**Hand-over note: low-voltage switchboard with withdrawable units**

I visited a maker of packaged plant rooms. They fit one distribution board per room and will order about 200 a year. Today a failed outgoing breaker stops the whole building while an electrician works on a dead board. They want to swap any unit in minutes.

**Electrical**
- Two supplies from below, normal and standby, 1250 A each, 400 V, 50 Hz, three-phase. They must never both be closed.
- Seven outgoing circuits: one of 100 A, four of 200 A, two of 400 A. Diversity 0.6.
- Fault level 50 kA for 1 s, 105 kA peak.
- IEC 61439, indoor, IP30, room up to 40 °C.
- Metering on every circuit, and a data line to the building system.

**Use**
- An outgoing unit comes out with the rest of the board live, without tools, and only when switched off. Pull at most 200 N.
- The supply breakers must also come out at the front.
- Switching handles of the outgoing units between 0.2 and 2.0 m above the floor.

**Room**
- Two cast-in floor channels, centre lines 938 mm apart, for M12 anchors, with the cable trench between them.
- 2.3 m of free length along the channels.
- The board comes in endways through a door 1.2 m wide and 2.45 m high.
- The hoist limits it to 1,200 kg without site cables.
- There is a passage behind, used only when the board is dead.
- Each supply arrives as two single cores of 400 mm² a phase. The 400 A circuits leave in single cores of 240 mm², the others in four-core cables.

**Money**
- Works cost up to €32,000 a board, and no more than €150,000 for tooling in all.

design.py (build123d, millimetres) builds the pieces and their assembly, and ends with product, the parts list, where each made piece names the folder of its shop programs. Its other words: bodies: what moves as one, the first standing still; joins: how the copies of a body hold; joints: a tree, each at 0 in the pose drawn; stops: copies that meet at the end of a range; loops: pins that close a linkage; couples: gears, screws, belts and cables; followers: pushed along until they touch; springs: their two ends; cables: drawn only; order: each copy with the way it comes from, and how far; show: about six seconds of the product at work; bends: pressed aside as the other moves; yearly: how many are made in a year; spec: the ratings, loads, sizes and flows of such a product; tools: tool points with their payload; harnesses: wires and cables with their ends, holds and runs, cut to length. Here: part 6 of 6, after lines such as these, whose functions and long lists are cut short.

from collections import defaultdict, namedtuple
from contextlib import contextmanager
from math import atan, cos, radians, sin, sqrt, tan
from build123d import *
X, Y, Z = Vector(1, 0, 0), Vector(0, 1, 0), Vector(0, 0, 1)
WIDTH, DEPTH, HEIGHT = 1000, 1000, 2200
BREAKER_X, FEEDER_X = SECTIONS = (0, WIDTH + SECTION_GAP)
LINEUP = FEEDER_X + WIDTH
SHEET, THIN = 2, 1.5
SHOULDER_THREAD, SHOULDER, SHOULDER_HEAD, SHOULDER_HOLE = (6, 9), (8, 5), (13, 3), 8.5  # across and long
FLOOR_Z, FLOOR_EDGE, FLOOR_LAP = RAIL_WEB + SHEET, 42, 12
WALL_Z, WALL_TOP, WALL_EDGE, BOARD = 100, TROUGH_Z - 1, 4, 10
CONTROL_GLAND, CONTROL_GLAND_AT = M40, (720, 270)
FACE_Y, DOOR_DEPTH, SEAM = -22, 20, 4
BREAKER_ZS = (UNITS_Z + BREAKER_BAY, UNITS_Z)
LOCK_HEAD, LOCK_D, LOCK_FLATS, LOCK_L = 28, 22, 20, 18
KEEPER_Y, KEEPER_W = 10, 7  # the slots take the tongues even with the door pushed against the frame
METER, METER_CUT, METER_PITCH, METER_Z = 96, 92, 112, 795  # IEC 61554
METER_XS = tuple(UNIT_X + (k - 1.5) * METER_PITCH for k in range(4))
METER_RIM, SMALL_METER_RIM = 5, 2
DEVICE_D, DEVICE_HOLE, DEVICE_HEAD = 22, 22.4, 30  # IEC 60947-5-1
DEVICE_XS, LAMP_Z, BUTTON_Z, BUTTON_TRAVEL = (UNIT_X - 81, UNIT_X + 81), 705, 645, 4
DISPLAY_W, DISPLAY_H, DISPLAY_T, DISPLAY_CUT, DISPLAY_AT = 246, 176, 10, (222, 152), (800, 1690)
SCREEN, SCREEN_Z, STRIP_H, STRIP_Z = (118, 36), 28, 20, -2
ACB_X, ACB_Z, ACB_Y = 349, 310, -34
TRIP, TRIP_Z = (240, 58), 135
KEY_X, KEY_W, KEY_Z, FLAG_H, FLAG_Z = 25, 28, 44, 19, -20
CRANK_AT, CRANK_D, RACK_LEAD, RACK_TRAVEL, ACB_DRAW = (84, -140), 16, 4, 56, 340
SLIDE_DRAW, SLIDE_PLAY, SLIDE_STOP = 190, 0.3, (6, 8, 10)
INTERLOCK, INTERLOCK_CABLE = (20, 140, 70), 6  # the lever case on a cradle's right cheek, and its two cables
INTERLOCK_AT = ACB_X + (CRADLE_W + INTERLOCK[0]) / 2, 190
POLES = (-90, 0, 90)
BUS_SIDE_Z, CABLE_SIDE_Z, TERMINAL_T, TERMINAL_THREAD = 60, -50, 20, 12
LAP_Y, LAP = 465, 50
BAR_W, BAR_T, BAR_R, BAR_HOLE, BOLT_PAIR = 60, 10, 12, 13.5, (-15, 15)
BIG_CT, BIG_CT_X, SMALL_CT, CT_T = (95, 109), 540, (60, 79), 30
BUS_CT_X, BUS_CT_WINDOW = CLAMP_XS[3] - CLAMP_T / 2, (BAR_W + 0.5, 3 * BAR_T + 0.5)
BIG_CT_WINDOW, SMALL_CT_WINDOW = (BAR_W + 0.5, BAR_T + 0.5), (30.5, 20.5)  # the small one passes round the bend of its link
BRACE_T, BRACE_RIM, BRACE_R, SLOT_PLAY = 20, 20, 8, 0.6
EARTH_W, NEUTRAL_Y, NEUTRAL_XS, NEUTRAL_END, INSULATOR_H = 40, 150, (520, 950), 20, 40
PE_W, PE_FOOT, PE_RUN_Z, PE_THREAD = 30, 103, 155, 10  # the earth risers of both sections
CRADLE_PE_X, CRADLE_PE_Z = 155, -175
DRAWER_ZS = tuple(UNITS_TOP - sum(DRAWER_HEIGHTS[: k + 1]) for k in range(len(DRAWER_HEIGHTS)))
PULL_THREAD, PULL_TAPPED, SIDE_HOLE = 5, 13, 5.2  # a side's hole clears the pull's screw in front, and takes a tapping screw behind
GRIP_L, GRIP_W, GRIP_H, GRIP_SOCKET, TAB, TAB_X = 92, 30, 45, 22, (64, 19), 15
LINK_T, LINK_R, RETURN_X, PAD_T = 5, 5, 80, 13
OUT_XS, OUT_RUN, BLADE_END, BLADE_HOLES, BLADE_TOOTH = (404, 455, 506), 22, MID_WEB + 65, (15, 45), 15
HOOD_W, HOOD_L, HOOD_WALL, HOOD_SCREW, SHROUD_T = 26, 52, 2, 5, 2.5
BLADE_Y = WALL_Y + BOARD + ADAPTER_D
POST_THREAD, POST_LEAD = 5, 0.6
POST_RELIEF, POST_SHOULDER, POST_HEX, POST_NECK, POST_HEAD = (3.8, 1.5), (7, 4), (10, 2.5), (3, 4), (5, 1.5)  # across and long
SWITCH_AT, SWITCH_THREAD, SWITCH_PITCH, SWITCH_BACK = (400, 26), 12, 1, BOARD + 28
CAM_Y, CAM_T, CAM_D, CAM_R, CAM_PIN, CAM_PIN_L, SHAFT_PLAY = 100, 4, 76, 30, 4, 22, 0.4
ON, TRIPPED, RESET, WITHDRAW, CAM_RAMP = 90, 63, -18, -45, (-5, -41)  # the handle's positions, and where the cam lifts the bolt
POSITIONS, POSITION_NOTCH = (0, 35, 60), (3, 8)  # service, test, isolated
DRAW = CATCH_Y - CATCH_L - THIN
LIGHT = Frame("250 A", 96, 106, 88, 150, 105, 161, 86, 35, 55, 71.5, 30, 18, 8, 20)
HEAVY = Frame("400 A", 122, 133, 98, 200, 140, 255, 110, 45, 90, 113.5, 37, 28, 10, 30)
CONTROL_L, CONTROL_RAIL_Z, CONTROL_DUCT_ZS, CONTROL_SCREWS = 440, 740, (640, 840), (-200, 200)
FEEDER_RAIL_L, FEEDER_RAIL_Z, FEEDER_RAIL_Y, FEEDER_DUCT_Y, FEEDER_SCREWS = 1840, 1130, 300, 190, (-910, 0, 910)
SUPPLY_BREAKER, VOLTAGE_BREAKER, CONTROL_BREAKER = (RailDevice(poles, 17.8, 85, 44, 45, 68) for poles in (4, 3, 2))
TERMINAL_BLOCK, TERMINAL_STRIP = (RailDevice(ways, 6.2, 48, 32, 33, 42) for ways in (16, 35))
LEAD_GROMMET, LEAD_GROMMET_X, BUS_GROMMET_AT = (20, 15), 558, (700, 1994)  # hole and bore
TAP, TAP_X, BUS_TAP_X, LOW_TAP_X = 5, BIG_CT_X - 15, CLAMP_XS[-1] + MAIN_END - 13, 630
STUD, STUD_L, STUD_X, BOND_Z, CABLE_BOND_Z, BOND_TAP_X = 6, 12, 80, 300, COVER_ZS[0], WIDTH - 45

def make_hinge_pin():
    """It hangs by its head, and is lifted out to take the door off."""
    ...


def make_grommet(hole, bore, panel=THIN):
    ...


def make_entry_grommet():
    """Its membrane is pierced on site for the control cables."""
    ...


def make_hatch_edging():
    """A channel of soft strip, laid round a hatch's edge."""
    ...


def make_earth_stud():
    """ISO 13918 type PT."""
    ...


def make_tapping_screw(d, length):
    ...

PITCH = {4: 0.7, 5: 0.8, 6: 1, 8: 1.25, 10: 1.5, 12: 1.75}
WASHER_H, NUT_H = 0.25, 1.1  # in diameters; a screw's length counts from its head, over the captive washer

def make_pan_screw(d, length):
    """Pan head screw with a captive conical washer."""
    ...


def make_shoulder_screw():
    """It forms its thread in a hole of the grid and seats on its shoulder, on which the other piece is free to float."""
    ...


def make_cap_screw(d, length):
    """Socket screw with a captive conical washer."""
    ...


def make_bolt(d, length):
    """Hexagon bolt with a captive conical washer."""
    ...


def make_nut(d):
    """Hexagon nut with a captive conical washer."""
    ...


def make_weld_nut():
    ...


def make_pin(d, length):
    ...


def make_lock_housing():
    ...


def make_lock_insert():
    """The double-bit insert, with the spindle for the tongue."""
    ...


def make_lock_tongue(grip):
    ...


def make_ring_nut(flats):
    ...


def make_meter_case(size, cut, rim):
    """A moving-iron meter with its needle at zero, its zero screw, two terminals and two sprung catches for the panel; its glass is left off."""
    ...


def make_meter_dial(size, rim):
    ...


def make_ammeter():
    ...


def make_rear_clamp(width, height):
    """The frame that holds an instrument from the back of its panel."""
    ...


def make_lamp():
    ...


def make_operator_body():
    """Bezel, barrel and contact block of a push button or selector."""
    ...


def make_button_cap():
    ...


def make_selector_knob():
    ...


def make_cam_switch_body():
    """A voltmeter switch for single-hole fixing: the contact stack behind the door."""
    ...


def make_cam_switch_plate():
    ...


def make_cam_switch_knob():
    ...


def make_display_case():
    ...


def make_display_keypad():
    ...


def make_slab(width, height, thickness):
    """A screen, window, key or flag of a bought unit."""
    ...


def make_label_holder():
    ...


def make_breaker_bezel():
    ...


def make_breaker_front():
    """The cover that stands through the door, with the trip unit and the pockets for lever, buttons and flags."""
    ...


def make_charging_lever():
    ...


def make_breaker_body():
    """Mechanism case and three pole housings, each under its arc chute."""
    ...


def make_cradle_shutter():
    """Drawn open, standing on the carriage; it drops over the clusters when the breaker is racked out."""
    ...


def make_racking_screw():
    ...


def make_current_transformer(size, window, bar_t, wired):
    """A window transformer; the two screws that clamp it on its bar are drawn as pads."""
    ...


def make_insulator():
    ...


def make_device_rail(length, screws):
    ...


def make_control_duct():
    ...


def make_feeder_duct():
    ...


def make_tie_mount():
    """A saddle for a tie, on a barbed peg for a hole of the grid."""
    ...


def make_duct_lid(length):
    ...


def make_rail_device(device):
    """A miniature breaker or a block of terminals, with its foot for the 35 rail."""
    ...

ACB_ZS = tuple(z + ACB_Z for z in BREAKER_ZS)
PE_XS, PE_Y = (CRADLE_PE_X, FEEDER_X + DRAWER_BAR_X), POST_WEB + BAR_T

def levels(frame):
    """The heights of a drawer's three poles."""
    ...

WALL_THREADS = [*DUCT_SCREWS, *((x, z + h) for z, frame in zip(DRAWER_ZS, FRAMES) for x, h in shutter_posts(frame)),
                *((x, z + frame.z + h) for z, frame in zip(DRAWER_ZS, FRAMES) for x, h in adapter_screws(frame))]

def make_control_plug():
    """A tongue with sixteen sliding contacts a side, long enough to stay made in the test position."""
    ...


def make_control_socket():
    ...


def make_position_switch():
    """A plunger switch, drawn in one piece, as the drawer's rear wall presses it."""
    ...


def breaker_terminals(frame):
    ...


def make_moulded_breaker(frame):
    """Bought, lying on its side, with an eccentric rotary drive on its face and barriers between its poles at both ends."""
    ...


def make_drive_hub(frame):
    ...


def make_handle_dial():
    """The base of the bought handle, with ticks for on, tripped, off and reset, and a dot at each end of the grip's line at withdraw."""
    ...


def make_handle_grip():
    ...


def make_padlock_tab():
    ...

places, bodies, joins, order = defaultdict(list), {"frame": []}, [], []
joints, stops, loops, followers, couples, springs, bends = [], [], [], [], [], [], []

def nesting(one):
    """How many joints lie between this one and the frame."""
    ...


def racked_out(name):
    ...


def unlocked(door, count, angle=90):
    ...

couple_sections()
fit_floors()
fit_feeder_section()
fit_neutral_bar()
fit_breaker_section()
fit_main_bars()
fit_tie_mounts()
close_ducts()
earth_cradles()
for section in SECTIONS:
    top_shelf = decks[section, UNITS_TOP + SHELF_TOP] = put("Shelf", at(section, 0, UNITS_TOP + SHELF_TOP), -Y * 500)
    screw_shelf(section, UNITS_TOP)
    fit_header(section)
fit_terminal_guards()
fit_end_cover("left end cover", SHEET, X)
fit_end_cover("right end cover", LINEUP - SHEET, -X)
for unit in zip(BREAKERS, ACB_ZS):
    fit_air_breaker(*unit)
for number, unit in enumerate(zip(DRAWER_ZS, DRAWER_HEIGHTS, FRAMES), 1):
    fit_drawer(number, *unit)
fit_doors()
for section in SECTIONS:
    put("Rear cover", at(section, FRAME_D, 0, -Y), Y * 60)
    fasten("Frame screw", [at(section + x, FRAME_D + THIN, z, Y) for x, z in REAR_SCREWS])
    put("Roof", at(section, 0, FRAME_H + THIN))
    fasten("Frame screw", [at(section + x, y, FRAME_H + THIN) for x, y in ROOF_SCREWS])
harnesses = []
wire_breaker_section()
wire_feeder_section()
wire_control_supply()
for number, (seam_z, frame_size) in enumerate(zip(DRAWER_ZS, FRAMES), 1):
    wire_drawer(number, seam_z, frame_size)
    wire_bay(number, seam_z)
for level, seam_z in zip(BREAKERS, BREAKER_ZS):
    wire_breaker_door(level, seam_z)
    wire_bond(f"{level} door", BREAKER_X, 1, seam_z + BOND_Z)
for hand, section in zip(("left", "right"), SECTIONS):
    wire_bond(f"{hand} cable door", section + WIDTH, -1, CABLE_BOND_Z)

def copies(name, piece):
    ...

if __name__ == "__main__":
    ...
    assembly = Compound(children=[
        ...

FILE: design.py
        *copies("Cradle shutter", make_cradle_shutter()),  # Cradle shutter
        *copies("Racking screw", make_racking_screw()),  # Racking screw
        *copies("Breaker body", make_breaker_body()),  # Breaker body
        *copies("Breaker front", make_breaker_front()),  # Breaker front
        *copies("Trip unit window", make_slab(*TRIP, 2)),  # Trip unit window
        *copies("Open key", make_slab(KEY_W, KEY_W, 9)),  # Open key
        *copies("Close key", make_slab(KEY_W, KEY_W, 9)),  # Close key
        *copies("Contact flag", make_slab(KEY_W, FLAG_H, 2.5)),  # Contact flag
        *copies("Spring flag", make_slab(KEY_W, FLAG_H, 2.5)),  # Spring flag
        *copies("Charging lever", make_charging_lever()),  # Charging lever
        *copies("Breaker bezel", make_breaker_bezel()),  # Breaker bezel
        *copies("Moulded breaker 250 A", make_moulded_breaker(LIGHT)),  # Moulded breaker 250 A
        *copies("Drive hub 250 A", make_drive_hub(LIGHT)),  # Drive hub 250 A
        *copies("Moulded breaker 400 A", make_moulded_breaker(HEAVY)),  # Moulded breaker 400 A
        *copies("Drive hub 400 A", make_drive_hub(HEAVY)),  # Drive hub 400 A
        *copies("Handle dial", make_handle_dial()),  # Handle dial
        *copies("Handle grip", make_handle_grip()),  # Handle grip
        *copies("Padlock tab", make_padlock_tab()),  # Padlock tab
        *copies("Control plug", make_control_plug()),  # Control plug
        *copies("Control socket", make_control_socket()),  # Control socket
        *copies("Position switch", make_position_switch()),  # Position switch
        *copies("Incomer transformer", make_current_transformer(BIG_CT, BIG_CT_WINDOW, BAR_T, 1)),  # Incomer transformer
        *copies("Feeder transformer", make_current_transformer(SMALL_CT, SMALL_CT_WINDOW, LINK_T, -1)),  # Feeder transformer
        *copies("Bus transformer", make_current_transformer(BIG_CT, BUS_CT_WINDOW, 3 * BAR_T, 1)),  # Bus transformer
        *copies("Neutral insulator", make_insulator()),  # Neutral insulator
        *copies("Lock housing", make_lock_housing()),  # Lock housing
        *copies("Lock insert", make_lock_insert()),  # Lock insert
        *copies("Lock nut", make_ring_nut(27)),  # Lock nut
        *copies("Lock tongue", make_lock_tongue(KEEPER_Y - FACE_Y)),  # Lock tongue
        *copies("Cable lock tongue", make_lock_tongue(SHEET - FACE_Y)),  # Cable lock tongue
        *copies("Meter case", make_meter_case(METER, METER_CUT, METER_RIM)),  # Meter case
        *copies("Meter dial", make_meter_dial(METER, METER_RIM)),  # Meter dial
        *copies("Ammeter case", make_ammeter()),  # Ammeter case
        *copies("Red lamp", make_lamp()),  # Red lamp
        *copies("Green lamp", make_lamp()),  # Green lamp
        *copies("Ring nut", make_ring_nut(27)),  # Ring nut
        *copies("Button body", make_operator_body()),  # Button body
        *copies("Green button", make_button_cap()),  # Green button
        *copies("Red button", make_button_cap()),  # Red button
        *copies("Selector body", make_operator_body()),  # Selector body
        *copies("Selector knob", make_selector_knob()),  # Selector knob
        *copies("Cam switch plate", make_cam_switch_plate()),  # Cam switch plate
        *copies("Cam switch knob", make_cam_switch_knob()),  # Cam switch knob
        *copies("Cam switch body", make_cam_switch_body()),  # Cam switch body
        *copies("Display case", make_display_case()),  # Display case
        *copies("Display keypad", make_display_keypad()),  # Display keypad
        *copies("Display screen", make_slab(*SCREEN, 2.5)),  # Display screen
        *copies("Display clamp", make_rear_clamp(*DISPLAY_CUT)),  # Display clamp
        *copies("Label holder", make_label_holder()),  # Label holder
        *copies("Control rail", make_device_rail(CONTROL_L, CONTROL_SCREWS)),  # Control rail
        *copies("Feeder rail", make_device_rail(FEEDER_RAIL_L, FEEDER_SCREWS)),  # Feeder rail
        *copies("Control duct", make_control_duct()),  # Control duct
        *copies("Feeder duct", make_feeder_duct()),  # Feeder duct
        *copies("Control duct lid", make_duct_lid(CONTROL_L)),  # Control duct lid
        *copies("Feeder duct lid", make_duct_lid(FEEDER_RAIL_L)),  # Feeder duct lid
        *copies("Voltage breaker", make_rail_device(VOLTAGE_BREAKER)),  # Voltage breaker
        *copies("Control breaker", make_rail_device(CONTROL_BREAKER)),  # Control breaker
        *copies("Supply breaker", make_rail_device(SUPPLY_BREAKER)),  # Supply breaker
        *copies("Terminal block", make_rail_device(TERMINAL_BLOCK)),  # Terminal block
        *copies("Terminal strip", make_rail_device(TERMINAL_STRIP)),  # Terminal strip
        *copies("Lead grommet", make_grommet(*LEAD_GROMMET)),  # Lead grommet
        *copies("Shelf grommet", make_grommet(*LEAD_GROMMET, SHEET)),  # Shelf grommet
        *copies("Entry grommet", make_entry_grommet()),  # Entry grommet
        *copies("Hatch edging", make_hatch_edging()),  # Hatch edging
        *copies("Tie mount", make_tie_mount()),  # Tie mount
        *copies("Earth stud", make_earth_stud()),  # Earth stud
        *copies("Tap screw", make_pan_screw(TAP, 10)),  # Tap screw
        *copies("Earth screw", make_pan_screw(TAP, 8)),  # Earth screw
        *copies("Comb screw", make_pan_screw(TAP, 25)),  # Comb screw
        *copies("Wall screw", make_pan_screw(TAP, 12)),  # Wall screw
        *copies("Pull screw", make_pan_screw(PULL_THREAD, 16)),  # Pull screw
        *copies("Frame screw", make_tapping_screw(6.3, 13)),  # Frame screw
        *copies("Long frame screw", make_tapping_screw(6.3, 22)),  # Long frame screw
        *copies("Shoulder screw", make_shoulder_screw()),  # Shoulder screw
        *copies("Screw", make_tapping_screw(4.8, 16)),  # Screw
        *copies("Short screw", make_tapping_screw(4.8, 9.5)),  # Short screw
        *copies("Plate screw", make_tapping_screw(3.5, 9.5)),  # Plate screw
        *copies("Breaker screw", make_tapping_screw(4.8, 38)),  # Breaker screw
        *copies("Hood screw", make_pan_screw(HOOD_SCREW, 20)),  # Hood screw
        *copies("Bar screw", make_pan_screw(TAP, BRACE_RIM + BAR_T)),  # Bar screw
        *copies("Brace screw", make_tapping_screw(4.8, 32)),  # Brace screw
        *copies("Terminal screw M8", make_cap_screw(8, 16)),  # Terminal screw M8
        *copies("Terminal screw M10", make_cap_screw(10, 20)),  # Terminal screw M10
        *copies("Hinge pin", make_hinge_pin()),  # Hinge pin
        *copies("Cam pin", make_pin(CAM_PIN, CAM_PIN_L)),  # Cam pin
        *copies("Bolt M8x12", make_bolt(8, 12)),  # Bolt M8x12
        *copies("Bolt M8x16", make_bolt(8, 16)),  # Bolt M8x16
        *copies("Bolt M8x20", make_bolt(8, 20)),  # Bolt M8x20
        *copies("Bolt M8x40", make_bolt(8, 40)),  # Bolt M8x40

        *copies("Bolt M10x20", make_bolt(10, 20)),  # Bolt M10x20
        *copies("Bolt M10x30", make_bolt(10, 30)),  # Bolt M10x30
        *copies("Bolt M10x90", make_bolt(10, 90)),  # Bolt M10x90
        *copies("Bolt M10x100", make_bolt(10, 100)),  # Bolt M10x100
        *copies("Bolt M10x190", make_bolt(10, 190)),  # Bolt M10x190
        *copies("Bolt M12x30", make_bolt(12, 30)),  # Bolt M12x30
        *copies("Bolt M12x40", make_bolt(12, 40)),  # Bolt M12x40
        *copies("Bolt M12x50", make_bolt(12, 50)),  # Bolt M12x50
        *copies("Nut M6", make_nut(6)),  # Nut M6
        *copies("Nut M8", make_nut(8)),  # Nut M8
        *copies("Nut M10", make_nut(10)),  # Nut M10
        *copies("Nut M12", make_nut(12)),  # Nut M12
        *copies("Weld nut M10", make_weld_nut()),  # Weld nut M10
    ])


def made(material, finish, names):
    return {name: {"folder": name.lower().replace(" ", "_"), "material": material, "finish": finish} for name in names}


def bought(what, finish, material, **more):
    return {"bought": what, "finish": finish, "material": material, **more}


def thread(male, d, z0, z1, x=0, y=0, pitch=None):
    return {"male": male, "d": d, "pitch": pitch or PITCH[d], "from": [x, y, z0], "to": [x, y, z1]}


def washered_bolt(d, length, kind="hexagon bolt"):
    threads = [thread(True, d, 0, WASHER_H * d - length)]
    return bought(f"{kind} M{d} x {length}, 8.8, with captive conical washer", "zinc steel", "steel", threads=threads)


def washered_nut(d):
    return bought(f"hexagon nut M{d}, class 8, with captive conical washer", "zinc steel", "steel", threads=[thread(False, d, WASHER_H * d, NUT_H * d)])


def pad_threads(frame):
    return [thread(False, frame.thread, frame.pad, frame.pad - PAD_T, x, y) for x, y in breaker_terminals(frame)]


def terminal_threads():
    holes = [(Vector(x, z, ACB_Y - LAP_Y) + across * e, axis * TERMINAL_T / 2) for x in POLES for e in BOLT_PAIR for z, across, axis in ((BUS_SIDE_Z, X, Y), (CABLE_SIDE_Z, Y, X))]
    return [{"male": False, "d": TERMINAL_THREAD, "pitch": PITCH[TERMINAL_THREAD], "from": middle + half, "to": middle - half} for middle, half in holes]


CABINET_WHITE, HEADER_RED = "#ecece8 paint", "#b80408 paint"
BARREL_THREAD = [thread(True, DEVICE_D, 0, -14, pitch=1.5)]
RING_THREAD = [thread(False, DEVICE_D, -SHEET, -SHEET - 5, pitch=1.5)]
AIR_BREAKER = "withdrawable air circuit breaker 3-pole 1250 A 65 kA 690 V, 230 V coils, in its cradle with racking lead screw, pull-out rails, terminal shroud, position contact and cable interlock"
LIGHT_BREAKER = "moulded-case breaker 3-pole 250 A frame, 50 kA, with phase barriers, eccentric rotary drive, auxiliary and alarm contacts"
HEAVY_BREAKER = "moulded-case breaker 3-pole 400 A, 50 kA, with phase barriers, eccentric rotary drive, auxiliary and alarm contacts"
HANDLE = "padlockable door-coupling rotary handle for an 8 mm square shaft"
LOCK = "quarter-turn lock M22, double-bit insert, tongue 45"
BIG_METER = "moving-iron panel meter 96 x 96, 5 A or 500 V, 1 W, snap-in"
AMMETER = "moving-iron panel ammeter 48 x 48, 5 A, 0.5 W, snap-in"
BUTTON = "industrial push button 22 mm, momentary, flush, 1 NO, 230 V"
SELECTOR = "panel selector switch 22 mm, 2 positions, maintained, 1 NO, 230 V"
VOLTMETER_SWITCH = "rotary cam switch 16 A 500 V, 4 positions, plate 48 x 48, single-hole fixing"
DISPLAY = "power monitor with keypad and display 246 x 176, 230 V 10 W, two supply inputs, three-phase 400 V and 5 A inputs, RS-485, eight status inputs"
CIRCUIT_LABEL = "self-adhesive label holder 83 x 30 with card"

pieces = {
    **made("steel DC01", CABINET_WHITE, ["Corner upright", "Inner upright", "Lock upright", "Sill rail", "Head rail", "Depth rail", "Rear tie",
        "Front tie", "Side sheet", "End cover", "Lower cleat", "Rear cover", "Roof", "Bottom door", "Top door", "Cable door",
        "Breaker door", "Drawer front 160", "Drawer front 240", "Drawer front 320", "Door tie bar", "Monitor tie bar", "Side tie bar",
        "Upper cleat", "Unit screen", "Cable screen", "Floor", "Front upright", "Front sill"]),
    **made("mild steel S235", CABINET_WHITE, ["Lifting block", "Hinge knuckle"]),
    **made("structural steel S355", CABINET_WHITE, ["Hinge fork", "Stay lug", "Cable rail"]),
    **made("steel C45", "zinc steel", ["Door stay", "Cable door stay"]),
    **made("steel DC01", HEADER_RED, ["Header"]),
    **made("mild steel S235", HEADER_RED, ["Header boss"]),
    **made("galvanised steel DX51D", "zinc steel", ["Duct lug", "Breaker cable wall", "Feeder cable wall", "Shelf", "Drawer shelf", "Cradle rail",
        "Breaker wall", "Breaker bus trough", "Feeder bus trough", "Bus duct", "Guide", "Drawer base", "Drawer side 160", "Drawer side 240",
        "Drawer side 320", "Bridge 250 A", "Bridge 400 A", "Bolt bracket 250 A", "Bolt bracket 400 A", "Breaker shelf", "Drawer tie bar"]),
    **made("aluminium 5052-H32", "aluminium", ["Incomer gland plate", "Feeder gland plate"]),
    **made("GPO-3 laminate", "#a5382c plastic", ["Bar barrier", "Bus wall", "Lower comb", "Upper comb", "Lower bus clamp", "Upper bus clamp", "Riser beam", "Riser clamp",
        "Upper riser beam", "Corner brace", "End brace", "Link brace", "Feed brace", "Bar foot", "Blade barrier", "Drawer back 250 A", "Drawer back 400 A"]),
    **made("PA6-GF30 V0", "#c0281e plastic", ["Shutter 250 A", "Shutter 400 A"]),
    **made("PC V0", "clear", ["Lower guard", "Upper guard"]),
    **made("silicone", "black rubber", ["Terminal boot 250 A", "Terminal boot 400 A"]),
    **made("GPO-3 laminate", "light grey plastic", ["Bus collar", "Earth collar", "Coupling spacer"]),
    **made("copper ETP", "copper", ["Main bar L1", "Riser L1", "Feed link L1", "Upper cable bar L1", "Lower cable bar L1", "Main bar L2", "Riser L2",
        "Feed link L2", "Upper cable bar L2", "Lower cable bar L2", "Main bar L3", "Riser L3", "Feed link L3", "Upper cable bar L3",
        "Lower cable bar L3", "Breaker link", "Earth bar", "Neutral bar", "Line link L1 250 A", "Line link L2 250 A",
        "Line link L3 250 A", "Load link L1 250 A", "Load link L2 250 A", "Load link L3 250 A", "Line link L1 400 A",
        "Line link L2 400 A", "Line link L3 400 A", "Load link L1 400 A", "Load link L2 400 A", "Load link L3 400 A", "Lower vertical bar",
        "Upper vertical bar", "Cradle earth bar", "Feeder earth bar", "Blade L1 250 A", "Blade L2 250 A", "Blade L3 250 A", "Blade L1 400 A",
        "Blade L2 400 A", "Blade L3 400 A"]),
    **made("beryllium copper", "silver", ["Jaw 250 A", "Jaw 400 A"]),  # mill-hardened strip of the high-conductivity grade CuNi2Be
    **made("beryllium copper", "copper", ["Earth jaw"]),
    **made("PA6-GF30 V0", "#c9b27a plastic", ["Line shroud 250 A", "Load shroud 250 A", "Adapter 250 A", "Line shroud 400 A",
        "Load shroud 400 A", "Adapter 400 A"]),
    **made("structural steel S355", "zinc steel", ["Handle shaft", "Crank pin", "Geneva fork"]),
    **made("mild steel S235", "zinc steel", ["Interlock cam", "Nut strip"]),
    **made("free-cutting steel 11SMnPb30", "zinc steel", ["Interlock bolt 250 A", "Interlock bolt 400 A", "Shutter post", "Hinge pin"]),
    **made("PC-ABS V0", "#26282c plastic", ["Instrument plate 250 A", "Instrument plate 400 A"]),
    **made("bakelite", "#26282c plastic", ["Pull"]),
    **made("spring steel", "steel", ["Shutter spring", "Bolt spring"]),
    **made("stainless spring steel 301", "stainless steel", ["Catch", "Left catch"]),
    "Cradle": bought(AIR_BREAKER, "zinc steel", "steel", grams=14600, threads=[thread(False, PE_THREAD, ACB_Y - PE_Y - BAR_T, ACB_Y - PE_Y - 2 * BAR_T, CRADLE_PE_X - ACB_X, CRADLE_PE_Z)]),
    "Cradle back": bought(AIR_BREAKER, "dark grey plastic", "BMC", grams=6500),
    "Cradle terminals": bought(AIR_BREAKER, "silver", "silver-plated copper", grams=9000, threads=terminal_threads()),
    "Cradle carriage": bought(AIR_BREAKER, "zinc steel", "steel", grams=2500),
    "Pull-out rails": bought(AIR_BREAKER, "zinc steel", "steel", grams=1200),
    "Rail pawl": bought(AIR_BREAKER, "zinc steel", "steel", grams=4),
    "Carriage latch": bought(AIR_BREAKER, "zinc steel", "steel", grams=30),
    "Cradle shutter": bought(AIR_BREAKER, "yellow plastic", "PC V0", grams=210),
    "Racking screw": bought(AIR_BREAKER, "zinc steel", "steel", grams=500),
    "Breaker body": bought(AIR_BREAKER, "#3c3e42 plastic", "BMC with steel and copper", grams=42400),
    "Breaker front": bought(AIR_BREAKER, "#62666c plastic", "PC V0 with boards", grams=2500),
    "Trip unit window": bought(AIR_BREAKER, "clear", "PC", grams=35),
    "Open key": bought(AIR_BREAKER, "red plastic", "PC", grams=8),
    "Close key": bought(AIR_BREAKER, "#2f93a0 plastic", "PC", grams=8),
    "Contact flag": bought(AIR_BREAKER, "white plastic", "PC", grams=2),
    "Spring flag": bought(AIR_BREAKER, "yellow plastic", "PC", grams=2),
    "Charging lever": bought(AIR_BREAKER, "#45484d plastic", "PA6-GF30", grams=250),
    "Breaker bezel": bought("door flange 350 x 412 for an air circuit breaker", "#5a5d62 plastic", "PC-ABS V0", grams=450),
    "Flange lip": bought("self-adhesive EPDM lip strip 17 x 1, 362 long", "black rubber", "rubber EPDM", flexible=True),
    "Moulded breaker 250 A": bought(LIGHT_BREAKER, "dark grey plastic", "BMC with copper terminals", grams=2380, threads=pad_threads(LIGHT)),
    "Drive hub 250 A": bought(LIGHT_BREAKER, "zinc steel", "steel", grams=90),
    "Moulded breaker 400 A": bought(HEAVY_BREAKER, "dark grey plastic", "BMC with copper terminals", grams=5360, threads=pad_threads(HEAVY)),
    "Drive hub 400 A": bought(HEAVY_BREAKER, "zinc steel", "steel", grams=90),
    "Handle dial": bought(HANDLE, "#26282c plastic", "PA6-GF30", grams=50),
    "Handle grip": bought(HANDLE, "#26282c plastic", "PA6-GF30", grams=90),
    "Padlock tab": bought(HANDLE, "#d8142c plastic", "PA6-GF30", grams=9),
    "Control plug": bought("drawer control plug, 32 sliding contacts 10 A 400 V with leading earth, floating snap-in mount", "light grey plastic", "PA6-GF30 V0", grams=110),
    "Control socket": bought("drawer control socket, 32 contacts 10 A 400 V, floating snap-in mount", "light grey plastic", "PA6-GF30 V0", grams=130),
    "Position switch": bought("plunger position switch M12, 2 NO + 2 NC, 5 A 250 V", "black plastic", "PA6-GF30 V0", grams=25, threads=[thread(True, SWITCH_THREAD, -BOARD, 10, pitch=SWITCH_PITCH)]),
    "Incomer transformer": bought("current transformer 1250/5, window 60.5 x 10.5, with bar clamp", "black plastic", "PC V0 with iron and copper", grams=555),
    "Bus transformer": bought("current transformer 1250/5, window 60.5 x 30.5, with bar clamp", "black plastic", "PC V0 with iron and copper", grams=500),
    "Feeder transformer": bought("current transformer 100/5 to 400/5, window 30.5 x 20.5, with bar clamp", "black plastic", "PC V0 with iron and copper", grams=280),
    "Neutral insulator": bought("busbar insulator 40 high M8", "red plastic", "BMC with brass inserts", grams=80, threads=[thread(False, 8, 0, 14), thread(False, 8, INSULATOR_H, INSULATOR_H - 14)]),
    "Lock housing": bought(LOCK, "chrome", "zinc", grams=35, threads=[thread(True, LOCK_D, 0, -LOCK_L, pitch=1.5)]),
    "Lock insert": bought(LOCK, "blackened steel", "zinc", grams=14),
    "Lock nut": bought(LOCK, "zinc steel", "steel", grams=10, threads=RING_THREAD),
    "Lock tongue": bought(LOCK, "zinc steel", "steel", grams=33),
    "Cable lock tongue": bought(LOCK, "zinc steel", "steel", grams=31),
    "Meter case": bought(BIG_METER, "black plastic", "PC V0", grams=212),
    "Meter dial": bought(BIG_METER, "white plastic", "PC V0", grams=9),
    "Ammeter case": bought(AMMETER, "white plastic", "PC V0", grams=83),
    "Red lamp": bought("signal lamp 22 mm, LED, 230 V AC, red", "#d8142c plastic", "PC", grams=17, threads=BARREL_THREAD),
    "Green lamp": bought("signal lamp 22 mm, LED, 230 V AC, green", "#2f93a0 plastic", "PC", grams=17, threads=BARREL_THREAD),
    "Ring nut": bought("ring nut M22 x 1.5", "black plastic", "PA6", grams=2, threads=RING_THREAD),
    "Button body": bought(BUTTON, "dark grey plastic", "PA6", grams=31, threads=BARREL_THREAD),
    "Green button": bought(BUTTON, "#4f9477 plastic", "PC", grams=3),
    "Red button": bought(BUTTON, "#d8142c plastic", "PC", grams=3),
    "Selector body": bought(SELECTOR, "dark grey plastic", "PA6", grams=31, threads=BARREL_THREAD),
    "Selector knob": bought(SELECTOR, "black plastic", "PA6", grams=6),
    "Cam switch plate": bought(VOLTMETER_SWITCH, "#dfe3ea plastic", "PC", grams=20, threads=BARREL_THREAD),
    "Cam switch knob": bought(VOLTMETER_SWITCH, "#dfe3ea plastic", "PC", grams=8),
    "Cam switch body": bought(VOLTMETER_SWITCH, "#2a4f9a plastic", "PA6-GF30 V0", grams=110, threads=RING_THREAD),
    "Display case": bought(DISPLAY, "#87939c plastic", "PC V0 with boards", grams=1300),
    "Display keypad": bought(DISPLAY, "#44484e plastic", "PC", grams=58),
    "Display screen": bought(DISPLAY, "#55619c plastic", "glass", grams=30),
    "Display clamp": bought(DISPLAY, "black plastic", "PC V0", grams=25),
    "Label holder": bought(CIRCUIT_LABEL, "#0a5aa8 plastic", "ABS", grams=7),
    "Control rail": bought("DIN rail 35 x 7.5, 440 long", "zinc steel", "steel"),
    "Feeder rail": bought("DIN rail 35 x 7.5, 1840 long", "zinc steel", "steel"),
    "Control duct": bought("slotted wire duct 40 x 60, 440 long", "grey plastic", "PVC"),
    "Feeder duct": bought("slotted wire duct 40 x 60, 1840 long", "grey plastic", "PVC"),
    "Control duct lid": bought("lid for a wire duct 40 wide, 440 long", "grey plastic", "PVC"),
    "Feeder duct lid": bought("lid for a wire duct 40 wide, 1840 long", "grey plastic", "PVC"),
    "Lead grommet": bought("rubber grommet for a 20 mm hole, 20 x 15, 1.5 mm panel", "black rubber", "rubber", flexible=True),
    "Shelf grommet": bought("rubber grommet for a 20 mm hole, 20 x 15, 2 mm panel", "black rubber", "rubber", flexible=True),
    "Entry grommet": bought("rubber membrane grommet for an M40 hole, 2 mm panel", "black rubber", "rubber", flexible=True),
    "Tie mount": bought("nylon push-in cable tie mount for a 5 mm hole in 2 mm sheet", "black plastic", "nylon"),
    "Hatch edging": bought("rubber grommet strip for a 1.5 mm panel, 254 long", "black rubber", "rubber", flexible=True),
    "Earth stud": bought("weld stud M6 x 12, ISO 13918 PT, steel 4.8, copper plated", "copper plated steel", "mild steel S235", grams=2.3, threads=[thread(True, STUD, 2, STUD_L)]),
    "Voltage breaker": bought("miniature circuit breaker 3-pole C2 400 V 50 kA, with rail clip", "light grey plastic", "PA6-GF30 V0", grams=330),
    "Control breaker": bought("miniature circuit breaker 2-pole C4 230 V 50 kA, with rail clip", "light grey plastic", "PA6-GF30 V0", grams=220),
    "Supply breaker": bought("miniature circuit breaker 4-pole C4 400 V 50 kA, with rail clip", "light grey plastic", "PA6-GF30 V0", grams=440),
    "Terminal block": bought("block of 16 rail terminals 4 mm2 32 A, with plug-in bridges and rail clip", "grey plastic", "PA6-GF30 V0", grams=140),
    "Terminal strip": bought("block of 35 rail terminals 4 mm2 32 A, with plug-in bridges and rail clip", "grey plastic", "PA6-GF30 V0", grams=305),
    "Frame screw": {"bought": "TAPPING 6.3x13"},
    "Long frame screw": {"bought": "TAPPING 6.3x22"},
    "Shoulder screw": bought("thread-forming shoulder screw M6 x 9, shoulder 8 x 5, case-hardened", "zinc steel", "steel",
                             threads=[thread(True, SHOULDER_THREAD[0], 0, -SHOULDER_THREAD[1], pitch=-PITCH[SHOULDER_THREAD[0]])]),
    "Screw": {"bought": "TAPPING 4.8x16"},
    "Comb screw": washered_bolt(TAP, 25, "pan head screw"),
    "Wall screw": washered_bolt(TAP, 12, "pan head screw"),
    "Pull screw": washered_bolt(PULL_THREAD, 16, "pan head screw"),
    "Tap screw": washered_bolt(TAP, 10, "pan head screw"),
    "Earth screw": washered_bolt(TAP, 8, "pan head screw"),
    "Short screw": {"bought": "TAPPING 4.8x9.5"},
    "Plate screw": {"bought": "TAPPING 3.5x9.5"},
    "Breaker screw": {"bought": "TAPPING 4.8x38"},
    "Hood screw": washered_bolt(HOOD_SCREW, 20, "pan head screw"),
    "Bar screw": washered_bolt(TAP, BRACE_RIM + BAR_T, "pan head screw"),
    "Brace screw": {"bought": "TAPPING 4.8x32"},
    "Terminal screw M8": washered_bolt(8, 16, "socket cap screw"),
    "Terminal screw M10": washered_bolt(10, 20, "socket cap screw"),
    "Cam pin": bought("hardened dowel pin 4 m6 x 22, steel, ISO 8734", "steel", "bearing steel 100Cr6"),
    "Bolt M8x12": washered_bolt(8, 12),
    "Bolt M8x16": washered_bolt(8, 16),
    "Bolt M8x20": washered_bolt(8, 20),
    "Bolt M8x40": washered_bolt(8, 40),
    "Bolt M10x20": washered_bolt(10, 20),
    "Bolt M10x30": washered_bolt(10, 30),
    "Bolt M10x90": washered_bolt(10, 90),
    "Bolt M10x100": washered_bolt(10, 100),
    "Bolt M10x190": washered_bolt(10, 190),
    "Bolt M12x30": washered_bolt(12, 30),
    "Bolt M12x40": washered_bolt(12, 40),
    "Bolt M12x50": washered_bolt(12, 50),
    "Nut M6": washered_nut(6),
    "Nut M8": washered_nut(8),
    "Nut M10": washered_nut(10),
    "Nut M12": washered_nut(12),
    "Weld nut M10": bought("hexagon weld nut M10, DIN 929", "steel", "mild steel S235", threads=[thread(False, 10, 0, 8)]),
}
pieces["Shutter post"]["threads"] = [thread(True, POST_THREAD, -POST_RELIEF[1], -BOARD)]
pieces["Bus wall"]["threads"] = [thread(False, TAP, 0, -BOARD, x, z) for x, z in WALL_THREADS]

show = [
    {"move": {"handle 3": ON, "handle 6": ON, "upper lever": 60, "lower selector": 90}, "seconds": 0.7},
    {"move": {"handle 3": WITHDRAW, "handle 6": WITHDRAW, "upper lever": 0, **racked_out("upper"), **unlocked("upper door", 2), **unlocked("right cable door", 3)}, "seconds": 1},
    {"move": {"drawer 3": DRAW, "drawer 6": DRAW / 2, "upper door": 90, "right cable door": 90}, "seconds": 1.3},
    {"move": {"upper latch": 90}, "seconds": 0.2},
    {"move": {"upper rails": SLIDE_DRAW, "upper breaker": ACB_DRAW - SLIDE_DRAW}, "seconds": 1},
    {"move": {"upper rails": 0, "upper breaker": 0, "drawer 3": POSITIONS[2], "drawer 6": POSITIONS[1]}, "seconds": 1.2},
    {"move": {"upper latch": 0, "upper door": 0, "right cable door": 0}, "seconds": 0.8},
    {"move": {"upper crank": 0, **unlocked("upper door", 2, 0), **unlocked("right cable door", 3, 0)}, "seconds": 0.6},
]

# Supplies and circuits
# - Main, 400 V 3-phase 1250 A: site cables > cable bars > transformers > air breakers > risers > main bars.
# - Feeders, 250 and 400 A: main bars > feed links > vertical bars > jaws > drawer's breaker > jaws > blades > site cables.
# - Short circuit, 50 kA, 105 kA peak: 20 to 32 kN a metre between the phases, taken by clamps, braces, combs and barriers.
# - Neutral and earth: a 40 x 10 bar each, through both sections; the earth bar is bolted to each frame with two M8.
#   A 30 x 10 riser earths both cradles, and another the bus duct and, through a jaw in each bay, the drawers.
# - Incomer control, 230 V 4 A, from its own cable bar L1 and neutral through Q2: the charging motor; the closing coil by way of selector,
#   green button and the other breaker's break or position contact; the opening coil by way of the red button; the lamps by way of auxiliary contacts.
# - Feeder control, 230 V 4 A, from main bar L1 and neutral through Q2: socket and plug > auxiliary contact > lamp, position switch and monitor;
#   the alarm contacts of all drawers, in parallel > monitor.
# - Measuring: 5 A from each transformer to its ammeter, one pole earthed; 400 V 2 A through Q1 and the switch to each voltmeter.
#   The feeder section's monitor has three transformers on the main bars, and their three voltages through Q2.
# - Data: RS-485 from the breaker section's monitor to both trip units, and from the feeder section's to terminals for the site.

# The two Bowden cables of the interlock: a closed breaker holds the other one tripped, whether key or coil tries to close it
cables = [{"d": INTERLOCK_CABLE, "finish": "black plastic",
           "through": [["frame", [INTERLOCK_AT[0], INTERLOCK_AT[1] + side * (INTERLOCK_CABLE + 1) / 2, z + end * INTERLOCK[1] / 2], -Z] for z, end in zip(ACB_ZS, (-1, 1))]}
          for side in (-1, 1)]

mates = [
    ["Control rail-1", "DIN rail"],
    ["Feeder rail-1", "DIN rail"],
    ["Control breaker-1", "DIN foot"],
    ["Breaker door-1", "cutout 96", [METER_XS[0], FACE_Y, BREAKER_ZS[0] + METER_Z], -Y],
    ["Meter case-1", "meter 96"],
    ["Instrument plate 250 A-1", "cutout 48"],
    ["Breaker door-1", "22 mm hole", [DEVICE_XS[0], FACE_Y, BREAKER_ZS[0] + LAMP_Z], -Y],
    ["Red lamp-1", "22 mm device"],
    ["Upper cable bar L1-1", "bar end 60"],
    ["Blade L1 400 A-1", "bar end 30", [FEEDER_X + BLADE_END - sum(BLADE_HOLES) / 2, BLADE_Y + LINK_T, DRAWER_ZS[5] + levels(HEAVY)[0]], Y],
    ["Incomer transformer-1", "CT window 60"],
    ["Floor-1", "gland hole M40", [*CONTROL_GLAND_AT, FLOOR_Z], Z],
]

product = {
    "name": "Low-voltage withdrawable switchgear, two sections",
    "yearly": 200,
    "pieces": pieces,
    "bodies": bodies,
    "joins": joins,
    "joints": sorted(joints, key=nesting),
    "stops": stops,
    "loops": loops,
    "followers": followers,
    "couples": couples,
    "springs": springs,
    "bends": bends,
    "cables": cables,
    "order": order,
    "harnesses": harnesses,
    "show": show,
    "spec": {
        "size": [LINEUP, DEPTH - FACE_Y + GRIP_H, HEIGHT],
        "grams": 950000,  # an estimate, without the site's cables
        "volts": 400, "amps": 1250, "hz": 50, "ka": 50, "bil_kv": 8, "watts_lost": 1200, "cooling": "AN", "ip": "IP30",
        "mates": mates,
        "loads": [{"joint": "handle 1", "newton_metres": 8}, {"joint": "handle 7", "newton_metres": 12}, {"on": "Pull-1", "newtons": 200, "way": [0, -1, 0]}],
        "swap": {"pull": [0, -1, 0], "grip": "Pull-1", "release": "handle 1", "live": True, "tools": False},
    },
}
